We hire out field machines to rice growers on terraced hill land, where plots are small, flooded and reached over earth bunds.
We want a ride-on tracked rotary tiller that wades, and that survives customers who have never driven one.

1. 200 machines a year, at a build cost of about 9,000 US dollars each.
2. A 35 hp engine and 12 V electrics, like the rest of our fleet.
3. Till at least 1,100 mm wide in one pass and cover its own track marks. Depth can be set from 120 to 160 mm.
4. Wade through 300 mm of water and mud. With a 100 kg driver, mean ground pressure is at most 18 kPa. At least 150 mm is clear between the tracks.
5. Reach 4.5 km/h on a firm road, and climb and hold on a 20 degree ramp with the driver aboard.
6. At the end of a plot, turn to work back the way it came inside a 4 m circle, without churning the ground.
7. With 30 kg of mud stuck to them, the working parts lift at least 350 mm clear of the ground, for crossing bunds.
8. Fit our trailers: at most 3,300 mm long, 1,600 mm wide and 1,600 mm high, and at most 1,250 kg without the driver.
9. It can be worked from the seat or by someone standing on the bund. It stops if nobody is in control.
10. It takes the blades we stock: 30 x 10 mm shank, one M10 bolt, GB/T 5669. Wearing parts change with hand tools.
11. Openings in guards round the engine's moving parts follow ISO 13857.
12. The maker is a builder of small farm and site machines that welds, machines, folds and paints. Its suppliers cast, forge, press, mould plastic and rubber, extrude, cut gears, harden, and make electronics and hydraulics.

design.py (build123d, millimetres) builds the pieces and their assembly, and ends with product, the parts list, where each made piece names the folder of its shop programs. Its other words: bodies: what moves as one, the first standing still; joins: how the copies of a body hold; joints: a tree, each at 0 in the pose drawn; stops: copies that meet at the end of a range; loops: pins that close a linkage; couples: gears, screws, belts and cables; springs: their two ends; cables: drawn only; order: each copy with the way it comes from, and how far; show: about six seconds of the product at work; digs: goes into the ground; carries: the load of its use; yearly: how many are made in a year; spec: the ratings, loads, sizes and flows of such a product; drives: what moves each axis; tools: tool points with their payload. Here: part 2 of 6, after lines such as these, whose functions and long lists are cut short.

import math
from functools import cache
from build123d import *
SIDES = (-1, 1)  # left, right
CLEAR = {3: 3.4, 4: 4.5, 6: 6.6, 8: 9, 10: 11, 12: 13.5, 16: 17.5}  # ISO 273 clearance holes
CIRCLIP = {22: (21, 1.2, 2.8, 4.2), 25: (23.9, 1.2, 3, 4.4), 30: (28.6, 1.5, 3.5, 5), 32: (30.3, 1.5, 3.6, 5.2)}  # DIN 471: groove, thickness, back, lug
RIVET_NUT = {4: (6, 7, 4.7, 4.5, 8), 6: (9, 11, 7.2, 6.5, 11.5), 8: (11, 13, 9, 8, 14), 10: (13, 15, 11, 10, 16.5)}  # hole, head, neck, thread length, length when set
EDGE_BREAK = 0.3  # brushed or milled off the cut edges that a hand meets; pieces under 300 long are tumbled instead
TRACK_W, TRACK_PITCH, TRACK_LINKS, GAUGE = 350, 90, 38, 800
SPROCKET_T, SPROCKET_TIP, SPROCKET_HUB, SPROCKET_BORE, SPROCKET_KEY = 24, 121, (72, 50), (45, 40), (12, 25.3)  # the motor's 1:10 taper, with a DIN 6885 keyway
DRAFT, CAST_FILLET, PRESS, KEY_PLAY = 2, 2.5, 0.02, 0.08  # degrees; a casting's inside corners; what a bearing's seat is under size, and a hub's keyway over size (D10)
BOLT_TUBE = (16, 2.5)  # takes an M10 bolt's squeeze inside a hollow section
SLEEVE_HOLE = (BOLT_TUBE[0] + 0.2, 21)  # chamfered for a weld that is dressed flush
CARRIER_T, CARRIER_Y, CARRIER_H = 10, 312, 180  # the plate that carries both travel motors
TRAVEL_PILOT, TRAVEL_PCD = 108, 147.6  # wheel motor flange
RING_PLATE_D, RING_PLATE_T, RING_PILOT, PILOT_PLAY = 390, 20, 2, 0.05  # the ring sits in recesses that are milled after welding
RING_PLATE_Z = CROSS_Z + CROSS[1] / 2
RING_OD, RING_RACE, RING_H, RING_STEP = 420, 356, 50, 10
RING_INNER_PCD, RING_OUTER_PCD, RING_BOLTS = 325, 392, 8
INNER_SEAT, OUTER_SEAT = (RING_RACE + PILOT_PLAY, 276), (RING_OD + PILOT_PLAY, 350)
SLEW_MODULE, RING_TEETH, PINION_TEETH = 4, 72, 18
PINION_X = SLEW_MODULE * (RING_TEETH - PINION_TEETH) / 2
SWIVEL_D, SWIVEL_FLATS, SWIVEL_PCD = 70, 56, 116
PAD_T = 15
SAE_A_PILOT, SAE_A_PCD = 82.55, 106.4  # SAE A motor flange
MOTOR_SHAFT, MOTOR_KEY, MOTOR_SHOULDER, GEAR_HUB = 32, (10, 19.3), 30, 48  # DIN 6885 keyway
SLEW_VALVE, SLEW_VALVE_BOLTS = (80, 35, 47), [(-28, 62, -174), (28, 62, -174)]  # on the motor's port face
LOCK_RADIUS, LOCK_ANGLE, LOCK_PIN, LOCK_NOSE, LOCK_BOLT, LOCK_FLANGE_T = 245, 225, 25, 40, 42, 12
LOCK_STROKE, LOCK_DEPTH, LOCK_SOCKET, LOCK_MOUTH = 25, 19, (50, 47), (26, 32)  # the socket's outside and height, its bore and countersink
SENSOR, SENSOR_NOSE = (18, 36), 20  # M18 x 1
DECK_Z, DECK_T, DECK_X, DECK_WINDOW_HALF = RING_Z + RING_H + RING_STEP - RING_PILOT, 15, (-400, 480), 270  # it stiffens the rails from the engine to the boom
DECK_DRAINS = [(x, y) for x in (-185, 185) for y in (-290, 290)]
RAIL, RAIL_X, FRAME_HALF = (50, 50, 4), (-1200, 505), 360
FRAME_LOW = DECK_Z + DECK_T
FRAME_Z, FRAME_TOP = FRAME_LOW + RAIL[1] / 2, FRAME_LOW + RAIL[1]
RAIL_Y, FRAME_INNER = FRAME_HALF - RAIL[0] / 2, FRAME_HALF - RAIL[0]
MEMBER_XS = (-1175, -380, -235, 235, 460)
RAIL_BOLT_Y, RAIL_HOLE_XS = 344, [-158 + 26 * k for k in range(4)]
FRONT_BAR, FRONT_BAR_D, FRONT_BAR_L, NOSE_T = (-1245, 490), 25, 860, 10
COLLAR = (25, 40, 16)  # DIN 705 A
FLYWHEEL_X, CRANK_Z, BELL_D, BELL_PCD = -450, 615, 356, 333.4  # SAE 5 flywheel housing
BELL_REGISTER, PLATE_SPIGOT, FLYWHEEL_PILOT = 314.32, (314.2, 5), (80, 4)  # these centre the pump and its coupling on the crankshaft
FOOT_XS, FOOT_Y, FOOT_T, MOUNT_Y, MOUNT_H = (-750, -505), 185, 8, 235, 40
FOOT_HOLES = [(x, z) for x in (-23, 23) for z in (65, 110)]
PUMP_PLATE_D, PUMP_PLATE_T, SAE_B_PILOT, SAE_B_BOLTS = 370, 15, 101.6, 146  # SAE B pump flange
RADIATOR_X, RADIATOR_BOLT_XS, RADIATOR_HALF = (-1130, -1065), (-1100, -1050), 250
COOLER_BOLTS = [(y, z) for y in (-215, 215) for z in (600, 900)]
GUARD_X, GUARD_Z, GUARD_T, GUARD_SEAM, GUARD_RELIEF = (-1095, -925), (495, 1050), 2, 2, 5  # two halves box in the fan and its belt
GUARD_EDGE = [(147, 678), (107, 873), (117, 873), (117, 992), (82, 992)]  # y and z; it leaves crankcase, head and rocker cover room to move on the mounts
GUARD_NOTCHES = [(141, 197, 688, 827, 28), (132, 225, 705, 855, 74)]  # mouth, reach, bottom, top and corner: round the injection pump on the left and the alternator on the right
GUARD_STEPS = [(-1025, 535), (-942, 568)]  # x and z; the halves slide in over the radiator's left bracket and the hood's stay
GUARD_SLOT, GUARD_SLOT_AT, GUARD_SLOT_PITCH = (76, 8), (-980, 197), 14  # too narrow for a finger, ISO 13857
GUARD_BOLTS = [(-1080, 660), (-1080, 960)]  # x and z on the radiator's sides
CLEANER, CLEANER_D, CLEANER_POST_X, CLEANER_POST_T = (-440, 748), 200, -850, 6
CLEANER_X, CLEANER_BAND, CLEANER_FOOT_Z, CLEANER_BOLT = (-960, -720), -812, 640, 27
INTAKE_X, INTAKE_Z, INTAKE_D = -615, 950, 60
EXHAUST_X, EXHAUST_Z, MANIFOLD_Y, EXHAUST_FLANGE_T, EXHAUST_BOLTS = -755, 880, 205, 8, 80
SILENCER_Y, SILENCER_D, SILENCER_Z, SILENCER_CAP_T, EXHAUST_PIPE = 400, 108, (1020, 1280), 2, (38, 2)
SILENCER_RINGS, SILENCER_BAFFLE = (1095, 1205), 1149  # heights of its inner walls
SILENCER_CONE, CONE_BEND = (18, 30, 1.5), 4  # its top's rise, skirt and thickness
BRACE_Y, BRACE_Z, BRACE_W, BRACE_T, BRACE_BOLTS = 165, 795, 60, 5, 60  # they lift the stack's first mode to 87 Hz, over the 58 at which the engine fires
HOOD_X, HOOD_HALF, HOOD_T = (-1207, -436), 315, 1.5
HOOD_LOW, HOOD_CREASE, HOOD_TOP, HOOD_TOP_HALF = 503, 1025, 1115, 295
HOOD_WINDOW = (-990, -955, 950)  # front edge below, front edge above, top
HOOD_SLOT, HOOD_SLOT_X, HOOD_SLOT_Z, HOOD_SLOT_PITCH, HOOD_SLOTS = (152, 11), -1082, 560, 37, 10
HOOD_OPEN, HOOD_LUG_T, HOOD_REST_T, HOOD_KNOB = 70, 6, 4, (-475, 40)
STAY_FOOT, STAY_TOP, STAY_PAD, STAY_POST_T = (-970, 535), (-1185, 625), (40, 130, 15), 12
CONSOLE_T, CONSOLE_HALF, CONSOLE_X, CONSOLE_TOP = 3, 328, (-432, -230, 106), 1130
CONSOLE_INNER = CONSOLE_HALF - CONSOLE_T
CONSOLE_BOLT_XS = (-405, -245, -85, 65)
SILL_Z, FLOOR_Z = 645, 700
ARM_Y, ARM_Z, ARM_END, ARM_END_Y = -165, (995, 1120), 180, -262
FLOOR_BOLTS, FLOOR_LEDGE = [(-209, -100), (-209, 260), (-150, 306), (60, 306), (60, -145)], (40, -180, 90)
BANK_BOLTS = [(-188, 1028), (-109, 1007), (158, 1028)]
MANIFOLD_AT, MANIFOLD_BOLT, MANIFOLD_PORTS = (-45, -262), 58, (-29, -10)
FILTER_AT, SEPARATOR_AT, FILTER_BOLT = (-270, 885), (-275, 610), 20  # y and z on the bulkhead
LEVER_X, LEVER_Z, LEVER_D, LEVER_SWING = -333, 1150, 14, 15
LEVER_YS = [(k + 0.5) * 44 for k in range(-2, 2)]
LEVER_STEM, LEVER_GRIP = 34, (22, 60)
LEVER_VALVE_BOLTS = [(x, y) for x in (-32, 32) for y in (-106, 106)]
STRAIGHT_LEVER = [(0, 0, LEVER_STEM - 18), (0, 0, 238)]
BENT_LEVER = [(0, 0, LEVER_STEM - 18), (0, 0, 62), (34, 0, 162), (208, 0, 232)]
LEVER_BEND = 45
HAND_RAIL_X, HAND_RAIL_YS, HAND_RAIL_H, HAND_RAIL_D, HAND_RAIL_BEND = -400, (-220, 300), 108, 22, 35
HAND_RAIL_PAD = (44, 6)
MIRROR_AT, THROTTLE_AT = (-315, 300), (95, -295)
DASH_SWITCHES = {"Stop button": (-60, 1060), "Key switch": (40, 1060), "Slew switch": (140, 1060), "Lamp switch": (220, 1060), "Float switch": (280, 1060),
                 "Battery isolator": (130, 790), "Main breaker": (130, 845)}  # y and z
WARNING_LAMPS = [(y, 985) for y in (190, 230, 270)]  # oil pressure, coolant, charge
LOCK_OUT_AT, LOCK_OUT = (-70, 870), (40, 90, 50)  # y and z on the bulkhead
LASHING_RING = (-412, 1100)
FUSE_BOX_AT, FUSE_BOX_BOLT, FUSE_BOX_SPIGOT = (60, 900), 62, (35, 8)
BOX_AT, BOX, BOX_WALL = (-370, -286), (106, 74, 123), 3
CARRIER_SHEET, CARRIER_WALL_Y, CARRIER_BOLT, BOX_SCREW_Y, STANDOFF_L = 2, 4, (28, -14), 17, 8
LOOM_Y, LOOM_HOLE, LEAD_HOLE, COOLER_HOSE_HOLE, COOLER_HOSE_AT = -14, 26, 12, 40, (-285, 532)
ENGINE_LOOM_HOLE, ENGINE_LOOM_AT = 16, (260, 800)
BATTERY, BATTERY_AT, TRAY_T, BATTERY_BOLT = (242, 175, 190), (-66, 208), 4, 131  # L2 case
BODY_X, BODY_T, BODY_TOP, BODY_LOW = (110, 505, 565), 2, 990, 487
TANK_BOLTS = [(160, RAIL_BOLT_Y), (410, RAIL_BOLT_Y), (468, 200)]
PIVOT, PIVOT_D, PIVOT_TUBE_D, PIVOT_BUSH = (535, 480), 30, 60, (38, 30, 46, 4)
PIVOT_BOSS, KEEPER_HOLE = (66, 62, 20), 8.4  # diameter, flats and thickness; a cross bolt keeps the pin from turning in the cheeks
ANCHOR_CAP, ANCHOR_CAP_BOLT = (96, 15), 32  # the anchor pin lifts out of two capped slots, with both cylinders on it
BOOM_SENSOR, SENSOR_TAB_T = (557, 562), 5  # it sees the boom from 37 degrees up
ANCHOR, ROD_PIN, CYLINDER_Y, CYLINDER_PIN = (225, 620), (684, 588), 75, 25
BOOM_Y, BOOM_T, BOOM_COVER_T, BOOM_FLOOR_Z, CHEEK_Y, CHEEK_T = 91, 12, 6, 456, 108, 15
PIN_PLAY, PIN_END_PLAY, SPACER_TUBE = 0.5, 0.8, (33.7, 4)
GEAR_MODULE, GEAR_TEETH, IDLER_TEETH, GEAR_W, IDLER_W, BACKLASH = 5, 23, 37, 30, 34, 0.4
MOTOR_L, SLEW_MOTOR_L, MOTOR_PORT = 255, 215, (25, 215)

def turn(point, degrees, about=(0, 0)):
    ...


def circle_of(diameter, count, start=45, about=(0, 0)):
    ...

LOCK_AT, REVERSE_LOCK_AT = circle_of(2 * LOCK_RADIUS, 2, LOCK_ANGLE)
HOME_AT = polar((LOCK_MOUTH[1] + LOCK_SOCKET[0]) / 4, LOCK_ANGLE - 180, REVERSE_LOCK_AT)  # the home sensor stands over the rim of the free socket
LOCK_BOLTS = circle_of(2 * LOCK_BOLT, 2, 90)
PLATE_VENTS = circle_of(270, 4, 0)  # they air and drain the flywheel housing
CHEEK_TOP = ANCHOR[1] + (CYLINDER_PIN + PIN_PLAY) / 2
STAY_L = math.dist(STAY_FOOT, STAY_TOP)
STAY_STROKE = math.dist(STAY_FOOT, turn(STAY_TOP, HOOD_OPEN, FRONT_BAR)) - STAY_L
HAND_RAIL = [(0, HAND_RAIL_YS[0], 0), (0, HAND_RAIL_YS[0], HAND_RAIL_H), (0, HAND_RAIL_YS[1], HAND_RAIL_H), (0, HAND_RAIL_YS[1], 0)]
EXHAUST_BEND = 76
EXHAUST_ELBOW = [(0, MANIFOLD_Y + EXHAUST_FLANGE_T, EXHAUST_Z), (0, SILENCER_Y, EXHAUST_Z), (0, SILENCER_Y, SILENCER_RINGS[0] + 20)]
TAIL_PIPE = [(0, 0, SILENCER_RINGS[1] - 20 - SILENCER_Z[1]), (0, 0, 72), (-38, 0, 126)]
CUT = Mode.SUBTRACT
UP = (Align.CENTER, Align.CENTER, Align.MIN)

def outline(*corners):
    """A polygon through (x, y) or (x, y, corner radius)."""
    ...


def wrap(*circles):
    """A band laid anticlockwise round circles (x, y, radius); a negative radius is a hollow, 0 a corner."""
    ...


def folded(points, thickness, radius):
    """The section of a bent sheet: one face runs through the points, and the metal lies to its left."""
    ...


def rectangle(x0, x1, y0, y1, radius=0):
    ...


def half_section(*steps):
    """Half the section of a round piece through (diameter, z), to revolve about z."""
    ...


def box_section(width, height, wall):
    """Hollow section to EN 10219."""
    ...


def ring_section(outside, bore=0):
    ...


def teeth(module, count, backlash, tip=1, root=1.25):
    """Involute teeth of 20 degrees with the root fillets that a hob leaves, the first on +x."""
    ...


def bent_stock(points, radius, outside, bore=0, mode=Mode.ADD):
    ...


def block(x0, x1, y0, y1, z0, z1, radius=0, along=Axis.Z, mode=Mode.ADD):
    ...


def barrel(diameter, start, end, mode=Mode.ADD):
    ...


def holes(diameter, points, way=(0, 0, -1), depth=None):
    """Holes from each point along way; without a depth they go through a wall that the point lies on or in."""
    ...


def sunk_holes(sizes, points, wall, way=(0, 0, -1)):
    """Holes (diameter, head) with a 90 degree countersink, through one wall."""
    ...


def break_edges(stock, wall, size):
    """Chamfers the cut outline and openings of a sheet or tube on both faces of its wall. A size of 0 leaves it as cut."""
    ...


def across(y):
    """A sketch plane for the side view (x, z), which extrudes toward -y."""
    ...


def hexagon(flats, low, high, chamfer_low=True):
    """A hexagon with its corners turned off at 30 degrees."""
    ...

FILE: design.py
@cache
def make_lock_pin():
    tip = RING_PLATE_Z + RING_PLATE_T + LOCK_SOCKET[1] - LOCK_DEPTH - FRAME_LOW
    with BuildPart() as part:
        revolve(half_section((0, tip), (LOCK_PIN - 4, tip), (LOCK_PIN, tip + 3), (LOCK_PIN, 8), (43.9, 8), (43.9, 18), (0, 18)), Axis.Z)
    return part.part


TRAVEL_FACE = CARRIER_Y - CARRIER_T
TRAVEL_SEAT = GAUGE / 2 - SPROCKET_HUB[1] / 2 - TRAVEL_FACE  # from the motor's flange to the sprocket's hub


@cache
def make_travel_motor():
    with BuildPart() as motor:
        block(-65, 65, -65, 65, -18, 0, 12)
        revolve(half_section((0, -195), (100, -195), (110, -188), (110, -120), (124, -120), (124, -70), (116, -70), (116, -18), (TRAVEL_PILOT, -18), (TRAVEL_PILOT, 55), (96, 66), (0, 66)), Axis.Z)
        block(-66, -30, -40, 40, -190, -135, 4)  # port face
        holes(50.2, [(0, 0, 66)], depth=90)
        holes(12, circle_of(TRAVEL_PCD, 4), depth=18)
    return motor.part


@cache
def make_travel_shaft():  # the nut draws the sprocket up the taper, clear of the shoulder
    end, (large, small) = TRAVEL_SEAT + SPROCKET_HUB[1], SPROCKET_BORE
    taper = (large - small) / SPROCKET_HUB[1]
    with BuildPart() as shaft:
        revolve(half_section((0, -23.5), (50, -23.5), (50, TRAVEL_SEAT - 3), (large + 3 * taper, TRAVEL_SEAT - 3), (small + 2 * taper, end - 2), (30, end - 2), (30, end + 22), (0, end + 22)), Axis.Z)
        block(10, SPROCKET_KEY[1] - 0.3, 0.02 - SPROCKET_KEY[0] / 2, SPROCKET_KEY[0] / 2 - 0.02, TRAVEL_SEAT + 2, end - 3, 5, Axis.X)
    return shaft.part


@cache
def make_sprocket_nut():
    with BuildPart() as nut:
        hexagon(46, 3, 20, chamfer_low=False)
        Cylinder(29, 3, align=UP)
        holes(30, [(0, 0, 0)], (0, 0, 1), 20)
        with Locations((0, 0, 14)), PolarLocations(0, 3, 30, 180):
            Box(60, 6, 6, align=UP, mode=CUT)
    return nut.part


def ball_race(play):
    middle = (RING_H + RING_STEP) / 2
    return [(RING_RACE + play, middle - 9), (RING_RACE + play + 16, middle), (RING_RACE + play, middle + 9)]


@cache
def make_slew_inner_ring():
    with BuildPart() as ring:
        revolve(half_section((0, 0), (RING_RACE, 0), *ball_race(0), (RING_RACE, RING_H), (0, RING_H)), Axis.Z)
        extrude(teeth(SLEW_MODULE, RING_TEETH, -0.2, 1.2, 0.75), RING_H, mode=CUT)
        holes(CLEAR[12], circle_of(RING_INNER_PCD, RING_BOLTS, 22.5), (0, 0, 1), RING_H)
        holes(20, [(x, y, RING_H) for x, y in circle_of(RING_INNER_PCD, RING_BOLTS, 22.5)], depth=13)
    return ring.part


@cache
def make_slew_outer_ring():
    top = RING_H + RING_STEP
    with BuildPart() as ring:
        revolve(half_section((RING_RACE + 0.2, RING_STEP), *ball_race(0.2), (RING_RACE + 0.2, top), (RING_OD, top), (RING_OD, RING_STEP)), Axis.Z)
        holes(12, [(x, y, top) for x, y in circle_of(RING_OUTER_PCD, RING_BOLTS, 22.5)], depth=26)
    return ring.part


@cache
def make_swivel_housing():
    with BuildPart() as housing:
        revolve(half_section((0, -80), (88, -80), (92, -76), (92, -12), (140, -12), (140, 0), (SWIVEL_D + 0.1, 0), (SWIVEL_D + 0.1, -70), (0, -70)), Axis.Z)
        holes(CLEAR[10], circle_of(SWIVEL_PCD, 4), depth=12)
    return housing.part


@cache
def make_swivel_spindle():
    top = FRAME_TOP + 20 - RING_PLATE_Z
    with BuildPart() as spindle:
        barrel(SWIVEL_D, (0, 0, -69.8), (0, 0, top))
        for s in SIDES:
            block(s * SWIVEL_FLATS / 2, s * SWIVEL_D, -SWIVEL_D, SWIVEL_D, DECK_Z - RING_PLATE_Z, top, mode=CUT)
    return spindle.part


def keyway(key, length):
    half = (key[0] + KEY_PLAY) / 2
    block(0, key[1], -half, half, -length / 2, length / 2, mode=CUT)


def keyed_bore(bore, key, length):
    holes(bore, [(0, 0, length / 2)], depth=length)
    keyway(key, length)


@cache
def make_slew_pinion():
    with BuildPart() as pinion:
        extrude(teeth(SLEW_MODULE, PINION_TEETH, BACKLASH), GEAR_HUB / 2, both=True)
        keyed_bore(MOTOR_SHAFT, MOTOR_KEY, GEAR_HUB)
    return pinion.part


def orbital_motor(length):
    """SAE A flange on z = 0, the shaft toward +z, the ports toward +y."""
    block(-50, 50, -50, 50, -16, 0, 12)
    barrel(SAE_A_PILOT, (0, 0, -64), (0, 0, 6))
    block(-54, 54, -54, 54, -140, -64, 30)
    barrel(118, (0, 0, -180), (0, 0, -140))  # the gear set
    block(-56, 56, -56, 56, 14 - length, -180, 24)
    block(-44, 44, 30, 62, 18 - length, 65 - length, 4, Axis.Y)
    revolve(half_section((0, -length - 8), (24, -length - 8), (24, -length), (66, -length), (80, 14 - length), (0, 14 - length)), Axis.Z)
    for x, y in circle_of(112, 4):
        barrel(17, (x, y, 6 - length), (x, y, 14 - length))
    holes(CLEAR[12], circle_of(SAE_A_PCD, 4), depth=16)
    holes(38.2, [(0, 0, 6)], depth=70)


@cache
def make_slew_motor():
    with BuildPart() as motor:
        orbital_motor(SLEW_MOTOR_L)
        barrel(132, (0, 0, -138), (0, 0, -72))  # the brake
        holes(8, SLEW_VALVE_BOLTS, (0, -1, 0), 18)
    return motor.part


@cache
def make_slew_valve():  # in the motor's frame
    (wide, thick, high), (_, face, middle) = SLEW_VALVE, SLEW_VALVE_BOLTS[0]
    with BuildPart() as valve:
        block(-wide / 2, wide / 2, face, face + thick, middle - high / 2, middle + high / 2, 3, Axis.Y)
        for x in (-26, 0, 26):
            barrel(20, (x, face + thick / 2, middle), (x, face + thick / 2, middle + 42))  # cartridges
        holes(CLEAR[8], SLEW_VALVE_BOLTS, (0, 1, 0), thick)
    return valve.part


@cache
def make_motor_shaft():
    end, shaft = MOTOR_SHOULDER + GEAR_HUB, MOTOR_SHAFT - 0.02
    groove, clip = CIRCLIP[MOTOR_SHAFT][:2]
    with BuildPart() as part:
        revolve(half_section((0, -63.5), (38, -63.5), (38, MOTOR_SHOULDER), (shaft, MOTOR_SHOULDER), (shaft, end), (groove, end), (groove, end + clip + 0.1), (shaft, end + clip + 0.1),
                             (shaft, end + 3.7), (shaft - 1.2, end + 4.3), (0, end + 4.3)), Axis.Z)
        block(8, MOTOR_KEY[1] - 0.3, 0.02 - MOTOR_KEY[0] / 2, MOTOR_KEY[0] / 2 - 0.02, MOTOR_SHOULDER + 1.5, end - 1.5, 4.5, Axis.X)
    return part.part


# Upper frame
SLEEVE_XS = {-1: (*RADIATOR_BOLT_XS, *[CLEANER_POST_X + s * CLEANER_BOLT for s in SIDES]), 1: RADIATOR_BOLT_XS}


def frame_rail(s):
    extrude(Plane.YZ.offset(RAIL_X[0]) * box_section(*RAIL), RAIL_X[1] - RAIL_X[0])
    sunk_holes(RIVET_NUT[8], [(x, s * (RAIL_BOLT_Y - RAIL_Y), RAIL[1] / 2) for x in (*CONSOLE_BOLT_XS, TANK_BOLTS[0][0], TANK_BOLTS[1][0])], RAIL[2])
    for t in SIDES:
        sunk_holes(SLEEVE_HOLE, [(x, t * RAIL[0] / 2, 0) for x in SLEEVE_XS[s]], RAIL[2], (0, -t, 0))


@cache
def make_left_rail(edge=EDGE_BREAK):
    with BuildPart() as rail:
        frame_rail(-1)
        holes(CLEAR[6], [(x, -RAIL[0] / 2, 0) for x in RAIL_HOLE_XS], (0, 1, 0), RAIL[2])
        break_edges(rail, RAIL[2], edge)
    return rail.part


@cache
def make_right_rail(edge=EDGE_BREAK):
    with BuildPart() as rail:
        frame_rail(1)
        break_edges(rail, RAIL[2], edge)
    return rail.part


@cache
def make_rail_sleeve():
    with BuildPart() as sleeve:
        extrude(ring_section(BOLT_TUBE[0], BOLT_TUBE[0] - 2 * BOLT_TUBE[1]), RAIL[0] / 2, both=True)
    return sleeve.part


@cache
def make_cross_member(edge=EDGE_BREAK):
    with BuildPart() as member:
        extrude(Plane.XZ * box_section(*RAIL), FRAME_INNER, both=True)
        break_edges(member, RAIL[2], edge)
    return member.part


@cache
def make_rear_member():
    with BuildPart() as member:
        extrude(Plane.XZ * box_section(*RAIL), FRAME_INNER, both=True)
        sunk_holes(RIVET_NUT[8], [(TANK_BOLTS[2][0] - MEMBER_XS[-1], s * TANK_BOLTS[2][1], RAIL[1] / 2) for s in SIDES], RAIL[2])
    return member.part


@cache
def make_engine_bearer():
    start, end = MEMBER_XS[0] + RAIL[0] / 2, MEMBER_XS[1] - RAIL[0] / 2
    with BuildPart() as bearer:
        extrude(Plane.YZ.offset(start) * box_section(*RAIL), end - start)
        sunk_holes(RIVET_NUT[10], [(x, 0, RAIL[1] / 2) for x in FOOT_XS], RAIL[2])
    return bearer.part


def deck_blank():
    half, (front, back), inner = FRAME_HALF - 10, DECK_X, DECK_WINDOW_HALF
    side = [(back, half, 20), (front, half, 20), (front, inner, 20), (MEMBER_XS[2] - 30, inner, 40)]
    extrude(outline(*side, *[(x, -y, r) for x, y, r in side[::-1]]), DECK_T)
    block(MEMBER_XS[3] + 30, MEMBER_XS[4] - 30, -inner, inner, 0, DECK_T, 40, mode=CUT)  # the tanks drain through here
    for s in SIDES:
        block(-150, 150, s * 235, s * 295, 0, DECK_T, 25, mode=CUT)  # lets mud and water out
    holes(SAE_A_PILOT + 4, [(PINION_X, 0)])
    extrude(ring_section(SWIVEL_D + 2) & rectangle(-SWIVEL_FLATS / 2 - 0.5, SWIVEL_FLATS / 2 + 0.5, -SWIVEL_D, SWIVEL_D), DECK_T, mode=CUT)


@cache
def make_deck(edge=EDGE_BREAK):
    with BuildPart() as deck:
        deck_blank()
        extrude(ring_section(*OUTER_SEAT), RING_PILOT, mode=CUT)
        holes(CLEAR[12], circle_of(RING_OUTER_PCD, RING_BOLTS, 22.5))
        holes(CLEAR[8], DECK_DRAINS)
        holes(LOCK_NOSE + PILOT_PLAY, [LOCK_AT])
        holes(10, [Vector(LOCK_AT) + at for at in LOCK_BOLTS])
        holes(SENSOR[0], [HOME_AT])
        break_edges(deck, DECK_T, edge)
    return deck.part


@cache
def make_motor_pad():  # bored from the ring's seat after welding
    with BuildPart() as pad:
        extrude(rectangle(-56, 56, -56, 56, 16), PAD_T)
        holes(SAE_A_PILOT + PILOT_PLAY, [(0, 0, 0)])
        holes(12, circle_of(SAE_A_PCD, 4))
    return pad.part


@cache
def make_nose_plate():
    with BuildPart() as plate:
        extrude(wrap((*FRONT_BAR, 25), (RAIL_X[0], FRAME_LOW + 3, 0), (RAIL_X[0], FRAME_TOP + 10, 0)), NOSE_T / 2, both=True)
        holes(FRONT_BAR_D + PIN_PLAY, [FRONT_BAR])
    return plate.part


@cache
def make_front_bar():
    with BuildPart() as bar:
        extrude(ring_section(FRONT_BAR_D), FRONT_BAR_L / 2, both=True)
        chamfer(bar.edges().filter_by(GeomType.CIRCLE), EDGE_BREAK)
    return bar.part


@cache
def make_collar():  # DIN 705 A
    bore, outside, width = COLLAR
    with BuildPart() as collar:
        extrude(ring_section(outside, bore), width)
        chamfer(collar.edges().filter_by(GeomType.CIRCLE).group_by(SortBy.RADIUS)[-1], 1)
        holes(8, [(0, 0, width / 2)], (1, 0, 0), outside)
    return collar.part


@cache
def make_set_screw(size, length):  # ISO 4026
    with BuildPart() as screw:
        revolve(half_section((0, 0), (size, 0), (size, 1 - length), (size - 2, -length), (0, -length)), Axis.Z)
        extrude(outline(*circle_of(size / 2 / math.cos(math.pi / 6), 6, 0)), -size / 2, mode=CUT)
    return screw.part


def cheek_blank():
    rear, (x, z), half, slot = MEMBER_XS[-1] + RAIL[0] / 2, ANCHOR, ANCHOR_CAP[0] / 2, (CYLINDER_PIN + PIN_PLAY) / 2
    extrude(wrap((x - half, FRAME_TOP, 0), (rear, FRAME_TOP, 0), (rear, FRAME_LOW, 0), (*PIVOT, 45), (400, 620, -70), (x + half, CHEEK_TOP, 0), (x - half, CHEEK_TOP, 0)), CHEEK_T / 2, both=True)
    extrude(wrap((x, z, slot), (x + slot, CHEEK_TOP + 5, 0), (x - slot, CHEEK_TOP + 5, 0)), CHEEK_T, both=True, mode=CUT)


@cache
def make_lift_cheek():  # the pivot's holes are bored in line after welding
    with BuildPart() as cheek:
        cheek_blank()
        holes(PIVOT_D + PRESS, [PIVOT])
        holes(8, [(ANCHOR[0] + s * ANCHOR_CAP_BOLT, CHEEK_TOP, 0) for s in SIDES], (0, -1, 0), 22)
    return cheek.part


@cache
def make_anchor_cap():
    long, high = ANCHOR_CAP
    with BuildPart() as cap:
        block(-long / 2, long / 2, -CHEEK_T / 2, CHEEK_T / 2, 0, high)
        holes(CLEAR[8], circle_of(2 * ANCHOR_CAP_BOLT, 2, 0))
    return cap.part


def pivot_boss_blank():
    outside, flats, thick = PIVOT_BOSS
    extrude(ring_section(outside) & rectangle(-outside, outside, -flats / 2, flats / 2), thick)


@cache
def make_pivot_boss():
    outside, _, thick = PIVOT_BOSS
    with BuildPart() as boss:
        pivot_boss_blank()
        holes(PIVOT_D + PRESS, [(0, 0)])
        barrel(KEEPER_HOLE, (0, -outside, thick / 2), (0, outside, thick / 2), CUT)
    return boss.part


@cache
def make_sensor_tab():
    with BuildPart() as tab:
        extrude(wrap((PIVOT[0] - 40, PIVOT[1] + 30, 16), (*BOOM_SENSOR, 18)), SENSOR_TAB_T)
        holes(SENSOR[0], [BOOM_SENSOR])
    return tab.part


# Engine, pumps and cooling. The engine's origin is where the crankshaft meets the face of the flywheel housing.
ENGINE = Pos(FLYWHEEL_X, 0, CRANK_Z)
FOOT_Z = FRAME_TOP + MOUNT_H
BRACE_HOLES = [(EXHAUST_X - FLYWHEEL_X + s * BRACE_BOLTS / 2, BRACE_Y, BRACE_Z - CRANK_Z) for s in SIDES]


@cache
def make_engine():
    intake, exhaust = (INTAKE_X - FLYWHEEL_X, INTAKE_Z - CRANK_Z), (EXHAUST_X - FLYWHEEL_X, EXHAUST_Z - CRANK_Z)
    with BuildPart() as engine:
        extrude(Plane.YZ.offset(-490) * outline((-135, -70, 10), (135, -70, 10), (135, 60, 30), (95, 130, 30), (95, 270), (-95, 270), (-95, 130, 30), (-135, 60, 30)), 385)  # crankcase
        block(-470, -130, -115, 115, -170, -68, 20, None)  # sump
        block(-485, -110, -105, 105, 270, 365, 14)  # cylinder head
        block(-470, -125, -70, 70, 340, 435, 22, None)  # rocker cover
        barrel(44, (-400, 0, 430), (-400, 0, 452))  # oil filler
        barrel(BELL_D, (-110, 0, 0), (0, 0, 0))  # flywheel housing
        extrude(Plane.YZ.offset(-525) * wrap((0, 0, 75), (0, 215, 60), (-135, 130, 62)), 36)  # timing case
        for x in FOOT_XS:
            block(x - FLYWHEEL_X - 40, x - FLYWHEEL_X + 40, -FOOT_Y, FOOT_Y, -42, 38, 8, Axis.Y)
        block(-490, -280, -185, -90, 85, 200, 16, Axis.X)  # injection pump
        for x in (-420, -370, -320):
            bent_stock([(x, -150, 198), (x, -150, 262), (x, -100, 290)], 14, 7)
        block(-460, -130, -150, -100, 305, 365, 18, Axis.X)  # inlet manifold
        barrel(INTAKE_D - 10, (intake[0], -140, intake[1]), (intake[0], -205, intake[1]))
        barrel(80, (-200, -120, 90), (-200, -215, 120))  # oil filter
        block(-460, -140, 90, 160, exhaust[1] - 30, exhaust[1] + 30, 20, Axis.X)  # exhaust manifold
        barrel(54, (exhaust[0], 150, exhaust[1]), (exhaust[0], MANIFOLD_Y, exhaust[1]))
        block(exhaust[0] - 54, exhaust[0] + 54, MANIFOLD_Y - 16, MANIFOLD_Y, exhaust[1] - 32, exhaust[1] + 32, 14, Axis.Y)
        block(exhaust[0] - 45, exhaust[0] + 45, 90, BRACE_Y, BRACE_Z - CRANK_Z - 25, BRACE_Z - CRANK_Z + 25, 8, Axis.Y)  # accessory pad
        barrel(125, (-535, 150, 165), (-410, 150, 165))  # alternator
        barrel(85, (-290, 150, 95), (-100, 150, 95))  # starter
        barrel(44, (-230, 165, 152), (-100, 165, 152))
        barrel(70, (-600, 0, 215), (-520, 0, 215))  # water pump and fan
        for k in range(7):
            add(Pos(-582, 0, 215) * Rot(k * 360 / 7, 0, 0) * Pos(0, 0, 105) * Rot(0, 0, 60) * Solid.make_box(64, 3, 150, Plane((-32, -1.5, -75))))
        extrude(Plane.YZ.offset(-556) * wrap((0, 215, 55), (150, 165, 34)), 22)  # its belt drive
        barrel(300, (-85, 0, 0), (0, 0, 0), CUT)
        barrel(BELL_REGISTER, (-8, 0, 0), (0, 0, 0), CUT)
        barrel(60.2, (-525, 0, 0), (-85, 0, 0), CUT)
        holes(10, [(0, y, z) for y, z in circle_of(BELL_PCD, 8, 22.5)], (-1, 0, 0), 22)
        holes(8, [(exhaust[0] + s * EXHAUST_BOLTS / 2, MANIFOLD_Y, exhaust[1]) for s in SIDES], (0, -1, 0), 16)
        holes(8, BRACE_HOLES, (0, -1, 0), 16)
        holes(34, [(exhaust[0], MANIFOLD_Y, exhaust[1])], (0, -1, 0), 70)
        holes(42, [(intake[0], -205, intake[1])], (0, 1, 0), 80)
        for s in SIDES:
            holes(10, [(foot + x - FLYWHEEL_X, s * FOOT_Y, FOOT_Z + z - CRANK_Z) for foot in FOOT_XS for x, z in FOOT_HOLES], (0, -s, 0), 22)
    return engine.part


@cache
def make_crankshaft():  # along z, with its flywheel and pulley
    with BuildPart() as crank:
        revolve(half_section((0, -556), (120, -556), (120, -526), (60, -526), (60, -84), (285, -84), (285, -45), (0, -45)), Axis.Z)
        holes(10, [(x, y, -45) for x, y in circle_of(170, 4)], depth=20)
        holes(FLYWHEEL_PILOT[0] + PILOT_PLAY, [(0, 0, -45)], depth=FLYWHEEL_PILOT[1] + 1)
    return crank.part


@cache
def make_coupling():
    with BuildPart() as coupling:
        revolve(half_section((0, -45), (200, -45), (200, -35), (110, -35), (90, -22), (56, -22), (56, -8), (0, -8)), Axis.Z)
        barrel(FLYWHEEL_PILOT[0], (0, 0, -45 - FLYWHEEL_PILOT[1]), (0, 0, -45))
        holes(CLEAR[10], [(x, y, -35) for x, y in circle_of(170, 4)], depth=10)
        extrude(Pos(0, 0, -42) * outline(*circle_of(23.2, 6, 0)), 34, mode=CUT)
    return coupling.part


@cache
def make_pump_plate():  # SAE 5 to SAE B; its spigot and its bore are cut in one set-up
    with BuildPart() as plate:
        extrude(ring_section(PUMP_PLATE_D), PUMP_PLATE_T)
        chamfer(plate.edges().filter_by(GeomType.CIRCLE), EDGE_BREAK)
        extrude(ring_section(PLATE_SPIGOT[0]), -PLATE_SPIGOT[1])
        holes(SAE_B_PILOT + PRESS, [(0, 0)])
        holes(CLEAR[10], circle_of(BELL_PCD, 8, 22.5))
        holes(CLEAR[8], PLATE_VENTS)
        holes(12, circle_of(SAE_B_BOLTS, 2, 0))
    return plate.part


@cache
def make_pump():  # along z from its flange: the tandem piston pump, then the two gear pumps
    with BuildPart() as pump:
        extrude(wrap((SAE_B_BOLTS / 2, 0, 15), (0, 0, 60), (-SAE_B_BOLTS / 2, 0, 15), (0, -0.01, 60)), 14)
        barrel(SAE_B_PILOT, (0, 0, -9), (0, 0, 56))
        for z0, z1 in ((56, 130), (146, 220)):
            block(-68, 68, -68, 68, z0, z1, 22)
        block(-78, 78, -56, 56, 130, 146, 10)
        block(-45, 45, -60, 55, 220, 285, 28)
        block(-40, 40, -52, 48, 285, 325, 26)
        holes(CLEAR[12], circle_of(SAE_B_BOLTS, 2, 0), (0, 0, 1), 14)
        holes(25.2, [(0, 0, -9)], (0, 0, 1), 200)
    return pump.part

@cache
def make_pump_shaft():
    with BuildPart() as shaft:
        barrel(25, (0, 0, -20), (0, 0, 190.5))
        extrude(Pos(0, 0, -20) * outline(*circle_of(23.1, 6, 0)), -37)
    return shaft.part


@cache
def make_engine_foot():
    with BuildPart() as foot:
        extrude(Plane.YZ * folded([(0, 128), (0, 0), (78, 0)], FOOT_T, 10), 40, both=True)
        holes(CLEAR[10], [(x, 0, z) for x, z in FOOT_HOLES], (0, 1, 0))
        holes(CLEAR[10], [(0, MOUNT_Y - FOOT_Y, 0)])
    return foot.part


@cache
def make_engine_mount():
    with BuildPart() as mount:
        revolve(half_section((0, -20), (10, -20), (10, 0), (50, 0), (50, 3), (46, MOUNT_H / 2), (50, MOUNT_H - 3), (50, MOUNT_H), (0, MOUNT_H)), Axis.Z)
        holes(10, [(0, 0, MOUNT_H)], depth=14)
    return mount.part


@cache
def make_radiator():
    front, back = RADIATOR_X
    with BuildPart() as radiator:
        block(front + 8, back - 8, -RADIATOR_HALF + 12, RADIATOR_HALF - 12, 540, 1010)
        for z0, z1 in ((500, 555), (1000, 1050)):
            block(front, back, -RADIATOR_HALF, RADIATOR_HALF, z0, z1, 12, Axis.Y)
        barrel(44, ((front + back) / 2, 0, 1045), ((front + back) / 2, 0, 1072))
        for s in SIDES:
            block(front, back, s * 200, s * RADIATOR_HALF, 520, 1030)
            block(front + 10, back + 35, s * (FRAME_INNER - 16), s * FRAME_INNER, FRAME_LOW + 5, 530, 8, Axis.Y)
            block(front + 10, back, s * 240, s * FRAME_INNER, 505, 530)
            holes(10, [(x, s * FRAME_INNER, FRAME_Z) for x in RADIATOR_BOLT_XS], (0, -s, 0), 16)
            holes(6, [(x, s * RADIATOR_HALF, z) for x, z in GUARD_BOLTS], (0, -s, 0), 14)
        extrude(Plane.YZ.offset(back - 8) * Pos(0, CRANK_Z + 215) * ring_section(396, 388), 50)  # fan cowl
        holes(6, [(front, y, z) for y, z in COOLER_BOLTS], (1, 0, 0), 14)
    return radiator.part


def fan_guard(side):
    """A half, drawn on the right: its back follows the engine, and its side and top are folded forward to the radiator."""
    (front, back), (low, top), (step_x, step_z), (mouth, reach, under, over, corner) = GUARD_X, GUARD_Z, GUARD_STEPS[side], GUARD_NOTCHES[side]
    wide, high, (long, narrow), pitch = RADIATOR_HALF - GUARD_RELIEF, top - GUARD_RELIEF, GUARD_SLOT, GUARD_SLOT_PITCH
    extrude(Pos(0, 0, low) * folded([(front, RADIATOR_HALF), (back, RADIATOR_HALF), (back, GUARD_SEAM / 2)], GUARD_T, GUARD_T), high - low)
    extrude(across(wide) * folded([(RADIATOR_X[1], top), (back, top), (back, high)], GUARD_T, GUARD_T), wide - GUARD_SEAM / 2)
    block(front - 10, step_x, wide, RADIATOR_HALF + GUARD_T, low - 10, step_z, 5, Axis.Y, CUT)
    steps = [(y, z, 4) for y, z in GUARD_EDGE]
    notch = [(mouth, under, 4), (reach, under, corner), (reach, over, corner), (steps[1][0], over, 4)]
    extrude(Plane.YZ.offset(back) * outline((0, low), (steps[0][0], low), steps[0], *notch, *steps[1:], (steps[-1][0], top + 10), (0, top + 10)), 2 * GUARD_T, both=True, mode=CUT)
    slot, rows = wrap(*[(s * (long - narrow) / 2, 0, narrow / 2) for s in SIDES]), range(low + pitch, high - pitch, pitch)
    extrude([*[across(RADIATOR_HALF) * Pos(GUARD_SLOT_AT[0], z) * slot for z in rows if z > step_z + pitch],
             *[Plane.YZ.offset(back) * Pos(GUARD_SLOT_AT[1], z) * slot for z in rows if not under - pitch < z < over + pitch],
             *[Pos(GUARD_SLOT_AT[0], y, top) * slot for y in range(pitch, wide - pitch, pitch)]], GUARD_T, both=True, mode=CUT)
    holes(CLEAR[6], [(x, RADIATOR_HALF, z) for x, z in GUARD_BOLTS], (0, 1, 0))


@cache
def make_left_fan_guard(edge=EDGE_BREAK):
    with BuildPart() as guard:
        fan_guard(0)
        mirror(about=Plane.XZ, mode=Mode.REPLACE)
        break_edges(guard, GUARD_T, edge)
    return guard.part


@cache
def make_right_fan_guard(edge=EDGE_BREAK):
    with BuildPart() as guard:
        fan_guard(1)
        break_edges(guard, GUARD_T, edge)
    return guard.part


@cache
def make_oil_cooler():
    back = RADIATOR_X[0]
    with BuildPart() as cooler:
        block(back - 40, back - 4, -180, 180, 610, 890)
        for z0, z1 in ((575, 615), (885, 925)):
            block(back - 45, back, -195, 195, z0, z1, 8, Axis.Y)
            block(back - 4, back, -228, 228, z0, z1)
        holes(CLEAR[6], [(back, y, z) for y, z in COOLER_BOLTS], (-1, 0, 0), 4)
    return cooler.part


@cache
def make_air_cleaner():  # its axis is x
    front, back = CLEANER_X
    foot = CLEANER_FOOT_Z - CLEANER[1]
    with BuildPart() as cleaner:
        revolve(Plane.XY * outline((front - 4, 0), (front - 4, 70), (front + 4, CLEANER_D / 2, 8), (front + 55, CLEANER_D / 2), (front + 55, CLEANER_D / 2 + 6), (front + 68, CLEANER_D / 2 + 6), (front + 68, CLEANER_D / 2 - 3),
                                   (back, CLEANER_D / 2 - 3, 14), (back, INTAKE_D / 2 - 5), (back + 55, INTAKE_D / 2 - 5), (back + 55, INTAKE_D / 2 - 8), (back - 40, INTAKE_D / 2 - 8), (back - 40, 0)), Axis.X)
        barrel(CLEANER_D + 2, (CLEANER_POST_X - 12, 0, 0), (CLEANER_POST_X + 12, 0, 0))  # mounting band
        block(CLEANER_POST_X - 42, CLEANER_POST_X + 42, -32, 32, foot, foot + 22, 6)
        for y, z in circle_of(CLEANER_D + 8, 3, 180):
            block(front + 35, front + 85, y - 7, y + 7, z - 7, z + 7, 3, Axis.X)  # clips of the dust cup
        for y, z in circle_of(CLEANER_D - 8, 18, 10):
            barrel(14, (front, y, z), (front + 16, y, z))  # its grip
        barrel(CLEANER_D, (CLEANER_BAND - 8, 0, 0), (CLEANER_BAND + 8, 0, 0))
        block(CLEANER_BAND - 7, CLEANER_BAND + 7, -CLEANER_D / 2 - 10, 5 - CLEANER_D / 2, -22, 22, 3)  # the second band and its screw
        barrel(76, (back - 50, 0, 60), (back - 50, 0, 135))
        add(Pos(back - 50, 0, 0) * Solid.revolve(half_section((0, 120), (112, 120), (112, 140), (128, 140), (128, 150), (124, 150), (120, 200, 34), (0, 200)), 360, Axis.Z))  # pre-cleaner
        holes(8, [(CLEANER_POST_X + s * CLEANER_BOLT, 0, foot) for s in SIDES], (0, 0, 1), 14)
    return cleaner.part


@cache
def make_cleaner_post():
    with BuildPart() as post:
        extrude(Plane.YZ * folded([(-FRAME_HALF, FRAME_LOW + 5), (-FRAME_HALF, CLEANER_FOOT_Z), (CLEANER[0] - 30, CLEANER_FOOT_Z)], CLEANER_POST_T, 8), 45, both=True)
        holes(CLEAR[10], [(s * CLEANER_BOLT, -FRAME_HALF, FRAME_Z) for s in SIDES], (0, 1, 0))
        holes(CLEAR[8], [(s * CLEANER_BOLT, CLEANER[0], CLEANER_FOOT_Z) for s in SIDES])
    return post.part


@cache
def make_post_rib():
    face, top = -FRAME_HALF - CLEANER_POST_T, CLEANER_FOOT_Z - CLEANER_POST_T
    with BuildPart() as rib:
        extrude(outline((face, FRAME_LOW + 10), (face, top - 10), (face - 10, top), (face - 55, top), (face - 55, top - 10), (face - 12, FRAME_LOW + 10)), CLEANER_POST_T / 2, both=True)
    return rib.part


@cache
def make_intake_hose():
    with BuildPart() as hose:
        bent_stock([(INTAKE_X, -170, INTAKE_Z), (INTAKE_X, CLEANER[0], INTAKE_Z), (INTAKE_X, *CLEANER), (CLEANER_X[1] + 20, *CLEANER)], 48, INTAKE_D, INTAKE_D - 10)
    return hose.part


@cache
def make_hose_clip():
    with BuildPart() as clip:
        extrude(ring_section(INTAKE_D + 2, INTAKE_D), 6, both=True)
        block(INTAKE_D / 2 + 0.5, INTAKE_D / 2 + 10, -12, 12, -6, 6, 3, Axis.Y)
    return clip.part


def filter_arm(reach):
    """The head's arm to the bulkhead, which lies at x = 0."""
    block(-12, 0, -30, 30, -14, 14, 4, Axis.X)
    block(-reach, -6, -10, 10, -12, 12)
    holes(6, [(0, s * FILTER_BOLT, 0) for s in SIDES], (-1, 0, 0), 12)


@cache
def make_fuel_filter():
    with BuildPart() as can:
        add(Pos(-103, 0, 0) * Solid.revolve(half_section((0, -162), (60, -162, 6), (60, -40), (72, -38), (72, -8, 6), (44, 0), (44, 16, 5), (16, 16), (16, 24), (0, 24)), 360, Axis.Z))
        barrel(16, (-103, -48, -22), (-103, 48, -22))
        filter_arm(90)
    return can.part


@cache
def make_water_separator():
    with BuildPart() as bowl:
        add(Pos(-98, 0, 0) * Solid.revolve(half_section((0, -62), (44, -62), (58, -48), (58, -16), (66, -16), (66, 12, 5), (0, 12)), 360, Axis.Z))
        filter_arm(90)
    return bowl.part


@cache
def make_exhaust_flange():
    with BuildPart() as flange:
        extrude(wrap((EXHAUST_BOLTS / 2, 0, 13), (0, 0, 30), (-EXHAUST_BOLTS / 2, 0, 13), (0, -0.01, 30)), EXHAUST_FLANGE_T)
        holes(EXHAUST_PIPE[0] - 2 * EXHAUST_PIPE[1], [(0, 0, 0)])
        holes(CLEAR[8], circle_of(EXHAUST_BOLTS, 2, 0))
    return flange.part


@cache
def make_exhaust_elbow():
    with BuildPart() as pipe:
        bent_stock(EXHAUST_ELBOW, EXHAUST_BEND, EXHAUST_PIPE[0], EXHAUST_PIPE[0] - 2 * EXHAUST_PIPE[1])
    return pipe.part


@cache
def make_tail_pipe():
    with BuildPart() as pipe:
        bent_stock(TAIL_PIPE, EXHAUST_BEND, EXHAUST_PIPE[0], EXHAUST_PIPE[0] - 2 * EXHAUST_PIPE[1])
    return pipe.part


@cache
def make_silencer_can():
    with BuildPart() as can:
        extrude(ring_section(SILENCER_D, SILENCER_D - 2 * SILENCER_CAP_T), SILENCER_Z[1] - SILENCER_Z[0])
    return can.part


@cache
def make_silencer_cap():
    with BuildPart() as cap:
        extrude(ring_section(SILENCER_D, EXHAUST_PIPE[0] + 0.4), SILENCER_CAP_T)
    return cap.part


SILENCER_BORE = SILENCER_D - 2 * SILENCER_CAP_T - 0.4


@cache
def make_silencer_ring():  # carries a pipe's end, and opens into a resonating chamber
    with BuildPart() as ring:
        extrude(ring_section(SILENCER_BORE, EXHAUST_PIPE[0] + 0.4), SILENCER_CAP_T)
        holes(10, circle_of(72, 8))
    return ring.part


@cache
def make_silencer_baffle():  # turns the gas aside between the two pipes
    with BuildPart() as baffle:
        extrude(ring_section(SILENCER_BORE), SILENCER_CAP_T)
        holes(31, circle_of(66, 3))
    return baffle.part


CONE_LINE = [(EXHAUST_PIPE[0] / 2 + 0.2, 0), (EXHAUST_PIPE[0] / 2 + 6, 0), (SILENCER_D / 2 + 0.2, SILENCER_CONE[0]), (SILENCER_D / 2 + 0.2, sum(SILENCER_CONE[:2]))]


@cache
def make_silencer_cone():  # upside down, as it is spun
    with BuildPart() as cone:
        revolve(Plane.XZ * folded(CONE_LINE[::-1], SILENCER_CONE[2], CONE_BEND), Axis.Z)
    return cone.part


@cache
def make_brace_foot():
    half = SILENCER_D / 2 + BRACE_T + 4
    with BuildPart() as foot:
        extrude(rectangle(-half, half, -BRACE_W / 2 - 4, BRACE_W / 2 + 4, 4), EXHAUST_FLANGE_T)
        holes(CLEAR[8], circle_of(BRACE_BOLTS, 2, 0))
    return foot.part


@cache
def make_silencer_brace(edge=EDGE_BREAK):
    root, top, half = BRACE_Y + EXHAUST_FLANGE_T, SILENCER_RINGS[0] + 5, BRACE_W / 2
    with BuildPart() as brace:
        extrude(folded([(root, BRACE_Z - half), (SILENCER_Y + half, BRACE_Z - half), (SILENCER_Y + half, top)], BRACE_W, 80), BRACE_T / 2, both=True)
        break_edges(brace, BRACE_T, edge)
    return brace.part


# Hood
HOOD_FACE = [(s * y, z) for s in (1, -1) for y, z in [(HOOD_HALF, HOOD_LOW), (HOOD_HALF, HOOD_CREASE), (HOOD_TOP_HALF, HOOD_TOP)][::s]]


@cache
def make_hood(edge=EDGE_BREAK):
    low, high, top = HOOD_WINDOW
    with BuildPart() as hood:
        extrude(Plane.YZ.offset(HOOD_X[0]) * folded(HOOD_FACE, HOOD_T, 3), HOOD_X[1] - HOOD_X[0])
        with BuildSketch(Plane.XZ):
            add(outline((low - 45, HOOD_LOW - 9), (HOOD_X[1] + 9, HOOD_LOW - 9), (HOOD_X[1] + 9, top), (high + 5, top, 60), (low + 2, HOOD_LOW, 28), (low - 45, HOOD_LOW)))
            with Locations([(HOOD_SLOT_X, HOOD_SLOT_Z + k * HOOD_SLOT_PITCH) for k in range(HOOD_SLOTS)]):
                SlotOverall(*HOOD_SLOT)
        extrude(amount=HOOD_HALF, both=True, mode=CUT)
        holes(INTAKE_D + 40, [(INTAKE_X, -HOOD_HALF, INTAKE_Z)], (0, 1, 0))
        holes(CLEAR[8], [(*HOOD_KNOB, HOOD_TOP)])
        break_edges(hood, HOOD_T, edge)
    return hood.part


@cache
def make_grille(edge=EDGE_BREAK):
    with BuildPart() as grille:
        with BuildSketch():
            add(outline(*[(y, z, (3 + HOOD_T) * (z > HOOD_LOW)) for y, z in HOOD_FACE]))
            add(folded(HOOD_FACE, HOOD_T, 3), mode=CUT)
            with Locations([(y, HOOD_SLOT_Z + k * HOOD_SLOT_PITCH) for y in (-175, 0, 175) for k in range(HOOD_SLOTS + 3)]):
                SlotOverall(*HOOD_SLOT, mode=CUT)
        extrude(amount=HOOD_T)
        break_edges(grille, HOOD_T, edge)
    return grille.part


@cache
def make_hood_lug():
    with BuildPart() as lug:
        extrude(wrap((*FRONT_BAR, 22), (HOOD_X[0], HOOD_LOW + 2, 0), (HOOD_X[0], HOOD_LOW + 45, 0)), HOOD_LUG_T / 2, both=True)
        holes(FRONT_BAR_D + PIN_PLAY, [FRONT_BAR])
    return lug.part


@cache
def make_stay_pad():  # in the corner of the hood's side and the grille, from the hinge's lug up
    (wide, high, thick), front = STAY_PAD, HOOD_X[0] + HOOD_T
    with BuildPart() as pad:
        extrude(rectangle(front, front + wide, STAY_TOP[1] + 25 - high, STAY_TOP[1] + 25, 3), thick)
        holes(8, [STAY_TOP])
    return pad.part


@cache
def make_stay_post():
    with BuildPart() as post:
        extrude(wrap((STAY_FOOT[0] - 24, FRAME_Z - 8, 6), (STAY_FOOT[0] + 24, FRAME_Z - 8, 6), (*STAY_FOOT, 14)), STAY_POST_T)
        holes(8, [STAY_FOOT])
    return post.part


def stay_eye(x, way):
    extrude(wrap((x, 0, 10), (x + way * 20, 0, 4)), 4, both=True)
    holes(10.1, [(x, 0)])


@cache
def make_stay_tube():
    with BuildPart() as tube:
        barrel(18, (20, 0, 0), (STAY_L - 27, 0, 0))
        stay_eye(0, 1)
        barrel(14, (26, 0, 0), (40 + STAY_STROKE, 0, 0), CUT)
        barrel(8.1, (26, 0, 0), (STAY_L, 0, 0), CUT)
    return tube.part


@cache
def make_stay_rod():
    with BuildPart() as rod:
        barrel(13.9, (28, 0, 0), (40, 0, 0))
        barrel(7.9, (28, 0, 0), (STAY_L - 15, 0, 0))
        stay_eye(STAY_L, -1)
    return rod.part


@cache
def make_hood_rest():
    top = HOOD_TOP - HOOD_T
    with BuildPart() as rest:
        extrude(Plane.XZ * folded([(CONSOLE_X[0], top - 50), (CONSOLE_X[0], top), (HOOD_KNOB[0] - 22, top)], HOOD_REST_T, 5), 30, both=True)
        sunk_holes(RIVET_NUT[8], [(HOOD_KNOB[0], 0, top)], HOOD_REST_T)
    return rest.part


@cache
def make_hood_knob():  # DIN 6336
    with BuildPart() as knob:
        with BuildSketch(Plane.XY.offset(13)) as star:
            Circle(20)
            with PolarLocations(22.4, 7):
                Circle(6, mode=CUT)
            fillet(star.vertices(), 2.4)
        extrude(amount=13)
        barrel(14, (0, 0, 0), (0, 0, 13))
        barrel(8, (0, 0, -16), (0, 0, 0))
    return knob.part


# Console
def console_side(s, *top):
    """A side wall through the corners top, with its foot flange on the rail."""
    front, _, back = CONSOLE_X
    foot = [(s * CONSOLE_HALF, CONSOLE_TOP), (s * CONSOLE_HALF, FRAME_TOP + CONSOLE_T), (s * FRAME_HALF, FRAME_TOP + CONSOLE_T)]
    extrude(Plane.YZ.offset(front) * folded(foot[::-s], CONSOLE_T, CONSOLE_T), back - front)
    extrude(Plane.XZ * outline((front, FRAME_TOP), (back, FRAME_TOP), *top, (front, CONSOLE_TOP)), FRAME_HALF, both=True, mode=Mode.INTERSECT)
    holes(CLEAR[8], [(x, s * RAIL_BOLT_Y, FRAME_TOP) for x in CONSOLE_BOLT_XS], (0, 0, 1), CONSOLE_T)


@cache
def make_left_console_side(edge=EDGE_BREAK):
    _, dash, back = CONSOLE_X
    with BuildPart() as side:
        console_side(-1, (back, SILL_Z), (dash, SILL_Z, 4), (dash, CONSOLE_TOP))
        holes(CLEAR[8], [(LASHING_RING[0], -CONSOLE_HALF, LASHING_RING[1])], (0, 1, 0))
        break_edges(side, CONSOLE_T, edge)
    return side.part


@cache
def make_lashing_ring():
    with BuildPart() as ring:
        revolve(half_section((0, -15), (8, -15), (8, 0), (16, 0), (16, 12, 3), (0, 12)), Axis.Z)
        with Locations((14, 0, 6)):
            Torus(14, 3)
    return ring.part


@cache
def make_right_console_side(edge=EDGE_BREAK):  # its lower part is the step, with a ledge for the floor
    _, dash, back = CONSOLE_X
    ledge = FLOOR_Z - CONSOLE_T
    with BuildPart() as side:
        console_side(1, (back, ledge - 20), (dash + 48, ledge - 20), (dash + 48, ledge - 14), (dash, ledge - 14, 4), (dash, CONSOLE_TOP))
        extrude(Plane.YZ.offset(dash + 48) * folded([(CONSOLE_HALF, ledge - 20), (CONSOLE_HALF, ledge), (CONSOLE_HALF - FLOOR_LEDGE[0], ledge)], CONSOLE_T, CONSOLE_T), back - dash - 48)
        sunk_holes(RIVET_NUT[6], [(x, y, ledge) for x, y in FLOOR_BOLTS[2:4]], CONSOLE_T)
        block(15, 92, CONSOLE_INNER, CONSOLE_HALF, 530, 625, 20, Axis.Y, CUT)  # a hand reaches the fuel cock
        break_edges(side, CONSOLE_T, edge)
    return side.part


@cache
def make_bulkhead(edge=EDGE_BREAK):  # the console's front wall and top
    front, dash, _ = CONSOLE_X
    with BuildPart() as wall:
        extrude(Plane.XZ * folded([(dash, CONSOLE_TOP), (front, CONSOLE_TOP), (front, FRAME_TOP + 20)], CONSOLE_T, CONSOLE_T), CONSOLE_INNER, both=True)
        extrude(Plane.YZ.offset(front) * outline((-225, FRAME_TOP), (225, FRAME_TOP), (225, CRANK_Z + 215, 120), (-225, CRANK_Z + 215, 120)), CONSOLE_T, mode=CUT)  # pumps and hoses pass here
        block(LEVER_X - 39, LEVER_X + 39, -91, 91, CONSOLE_TOP - CONSOLE_T, CONSOLE_TOP, 6, mode=CUT)
        sunk_holes(RIVET_NUT[6], [(LEVER_X + x, y, CONSOLE_TOP) for x, y in LEVER_VALVE_BOLTS], CONSOLE_T)
        sunk_holes(RIVET_NUT[6], [(BOX_AT[0] + s * CARRIER_BOLT[0], BOX_AT[1] + CARRIER_BOLT[1], CONSOLE_TOP) for s in SIDES], CONSOLE_T)
        holes(LOOM_HOLE, [(BOX_AT[0], BOX_AT[1] + LOOM_Y, CONSOLE_TOP)])
        holes(COOLER_HOSE_HOLE, [(front, *COOLER_HOSE_AT)], (1, 0, 0))
        holes(CLEAR[10], [(*MIRROR_AT, CONSOLE_TOP), *[(HAND_RAIL_X, y, CONSOLE_TOP) for y in HAND_RAIL_YS]])
        holes(CLEAR[6], [(front, y + s * FILTER_BOLT, z) for y, z in (FILTER_AT, SEPARATOR_AT, LOCK_OUT_AT) for s in SIDES], (1, 0, 0))
        holes(ENGINE_LOOM_HOLE, [(front, *ENGINE_LOOM_AT)], (1, 0, 0))
        break_edges(wall, CONSOLE_T, edge)
    return wall.part


@cache
def make_dash():
    dash, ledge = CONSOLE_X[1], FLOOR_Z - CONSOLE_T
    with BuildPart() as panel:
        extrude(across(CONSOLE_INNER) * folded([(dash + FLOOR_LEDGE[0], ledge), (dash, ledge), (dash, CONSOLE_TOP - CONSOLE_T)], CONSOLE_T, CONSOLE_T), CONSOLE_INNER - ARM_Y)
        sunk_holes(RIVET_NUT[6], [(x, y, ledge) for x, y in FLOOR_BOLTS[:2]], CONSOLE_T)
        block(dash + 15, dash + 50, BATTERY_AT[1] - 16, BATTERY_AT[1] + 16, ledge - CONSOLE_T, ledge, 8, mode=CUT)  # the battery's front bolt comes out here
        holes(22.3, [(dash, y, z) for y, z in [*DASH_SWITCHES.values(), *WARNING_LAMPS]], (1, 0, 0))
        sunk_holes(RIVET_NUT[6], [(dash, FUSE_BOX_AT[0] + s * FUSE_BOX_BOLT, FUSE_BOX_AT[1]) for s in SIDES], CONSOLE_T, (-1, 0, 0))
        holes(FUSE_BOX_SPIGOT[0] + 1, [(dash, *FUSE_BOX_AT)], (1, 0, 0))
    return panel.part


@cache
def make_floor_ledge():
    (wide, front, back), top = FLOOR_LEDGE, FLOOR_Z - CONSOLE_T
    with BuildPart() as ledge:
        extrude(Plane.YZ.offset(front) * folded([(ARM_Y + wide, top), (ARM_Y, top), (ARM_Y, top - 25)], CONSOLE_T, CONSOLE_T), back - front)
        sunk_holes(RIVET_NUT[6], [(*FLOOR_BOLTS[4], top)], CONSOLE_T)
    return ledge.part


@cache
def make_arm_wall():  # the inner wall of the left console, with the shelf of the manifold
    _, dash, back = CONSOLE_X
    top = ARM_Z[1] - CONSOLE_T
    with BuildPart() as wall:
        extrude(Plane.YZ.offset(dash - CONSOLE_T) * folded([(-CONSOLE_INNER, SILL_Z - CONSOLE_T), (ARM_Y, SILL_Z - CONSOLE_T), (ARM_Y, top)], CONSOLE_T, CONSOLE_T), back - dash - 7)
        extrude(Pos(0, 0, ARM_Z[0]) * folded([(back, ARM_END_Y), (back, ARM_Y), (back - 10, ARM_Y)], CONSOLE_T, CONSOLE_T), top - ARM_Z[0])
        block(dash + 20, MANIFOLD_AT[0] - 85, -CONSOLE_INNER + 12, ARM_Y - 22, SILL_Z - CONSOLE_T, SILL_Z, 10, mode=CUT)  # the hoses go down here
        block(MANIFOLD_AT[0] + 85, back - 20, -CONSOLE_INNER + 12, ARM_Y - 22, SILL_Z - CONSOLE_T, SILL_Z, 10, mode=CUT)
        holes(CLEAR[6], [(MANIFOLD_AT[0] + s * MANIFOLD_BOLT, MANIFOLD_AT[1], SILL_Z) for s in SIDES])
    return wall.part


@cache
def make_arm_cover(edge=EDGE_BREAK):
    with BuildPart() as cover:
        extrude(Plane.YZ.offset(CONSOLE_X[1]) * folded([(ARM_Y, ARM_Z[1]), (-CONSOLE_HALF, ARM_Z[1]), (-CONSOLE_HALF, ARM_Z[0])], CONSOLE_T, CONSOLE_T), ARM_END - CONSOLE_X[1])
        block(CONSOLE_X[2], ARM_END + 20, ARM_END_Y, 0, *ARM_Z, 6, mode=CUT)  # clears the seat
        holes(CLEAR[8], [(x, -CONSOLE_HALF, z) for x, z in BANK_BOLTS], (0, 1, 0))
        holes(22.3, [(*THROTTLE_AT, ARM_Z[1])])
        break_edges(cover, CONSOLE_T, edge)
    return cover.part


@cache
def make_floor(edge=EDGE_BREAK):  # with the heel board
    _, dash, back = CONSOLE_X
    with BuildPart() as floor:
        extrude(across(CONSOLE_INNER) * folded([(dash + 5, FLOOR_Z - CONSOLE_T), (back, FLOOR_Z - CONSOLE_T), (back, BODY_TOP - 5)], CONSOLE_T, CONSOLE_T), CONSOLE_INNER - ARM_Y - 2)
        holes(CLEAR[6], [(x, y, FLOOR_Z) for x, y in FLOOR_BOLTS])
        break_edges(floor, CONSOLE_T, edge)
    return floor.part


@cache
def make_lever_valve():  # four pilot valves in one body; the origin is on the levers' axis
    seat = CONSOLE_TOP - LEVER_Z
    with BuildPart() as valve:
        block(-38, 38, -90, 90, -95, seat, 6)
        block(-44, 44, -116, 116, seat, seat + 8, 10)
        block(-36, 36, -92, 92, seat, 20, 12, Axis.Y)
        for y in LEVER_YS:
            barrel(28.2, (0, y - 12.2, 0), (0, y + 12.2, 0), CUT)
            extrude(across(y) * outline(*[turn((s * 10, z), -s * LEVER_SWING) for s, z in ((-1, 0), (1, 0), (1, 40), (-1, 40))]), 10.5, both=True, mode=CUT)
        holes(CLEAR[6], [(x, y, seat) for x, y in LEVER_VALVE_BOLTS], (0, 0, 1), 8)
    return valve.part


@cache
def make_lever_socket():
    with BuildPart() as socket:
        barrel(28, (0, -12, 0), (0, 12, 0))
        barrel(20, (0, 0, 0), (0, 0, LEVER_STEM))
        holes(LEVER_D, [(0, 0, LEVER_STEM)], depth=22)
    return socket.part


@cache
def make_straight_lever():
    with BuildPart() as lever:
        bent_stock(STRAIGHT_LEVER, LEVER_BEND, LEVER_D)
    return lever.part


@cache
def make_travel_lever():
    with BuildPart() as lever:
        bent_stock(BENT_LEVER, LEVER_BEND, LEVER_D)
    return lever.part


@cache
def make_lever_grip():  # the lever's end is at z = 0
    outside, long = LEVER_GRIP
    with BuildPart() as grip:
        revolve(half_section((0, 5), (outside, 5, 5), (outside - 2, 15 - long, 3), (LEVER_D - 0.4, 15 - long), (LEVER_D - 0.4, 0), (0, 0)), Axis.Z)
    return grip.part


@cache
def make_hand_rail():
    with BuildPart() as rail:
        bent_stock(HAND_RAIL, HAND_RAIL_BEND, HAND_RAIL_D)
        holes(10, [HAND_RAIL[0], HAND_RAIL[-1]], (0, 0, 1), 22)
    return rail.part


@cache
def make_hand_rail_pad():
    half = HAND_RAIL_PAD[0] / 2
    with BuildPart() as pad:
        extrude(rectangle(-half, half, -half, half, 6), HAND_RAIL_PAD[1])
        holes(CLEAR[10], [(0, 0, 0)])
    return pad.part


@cache
def make_mirror():
    with BuildPart() as mirror_:
        barrel(10, (0, 0, -16), (0, 0, 0))
        barrel(18, (0, 0, 0), (0, 0, 10))
        bent_stock([(0, 0, 5), (0, 0, 85), (15, 55, 85)], 18, 11)
        face = Plane((30, 60, 84), x_dir=(0.66, 0.75, 0), z_dir=(0.75, -0.66, 0.1)) * Rot(0, 0, 12)
        loft([face * Pos(0, 0, z) * outline((-w, -h, r), (w * 0.8, -h, r), (w, h * 0.55, r), (0, h, 2 * r), (-w, h * 0.7, r)) for z, w, h, r in ((-26, 45, 38, 14), (-8, 68, 60, 22), (0, 68, 60, 22))], ruled=True)
    return mirror_.part
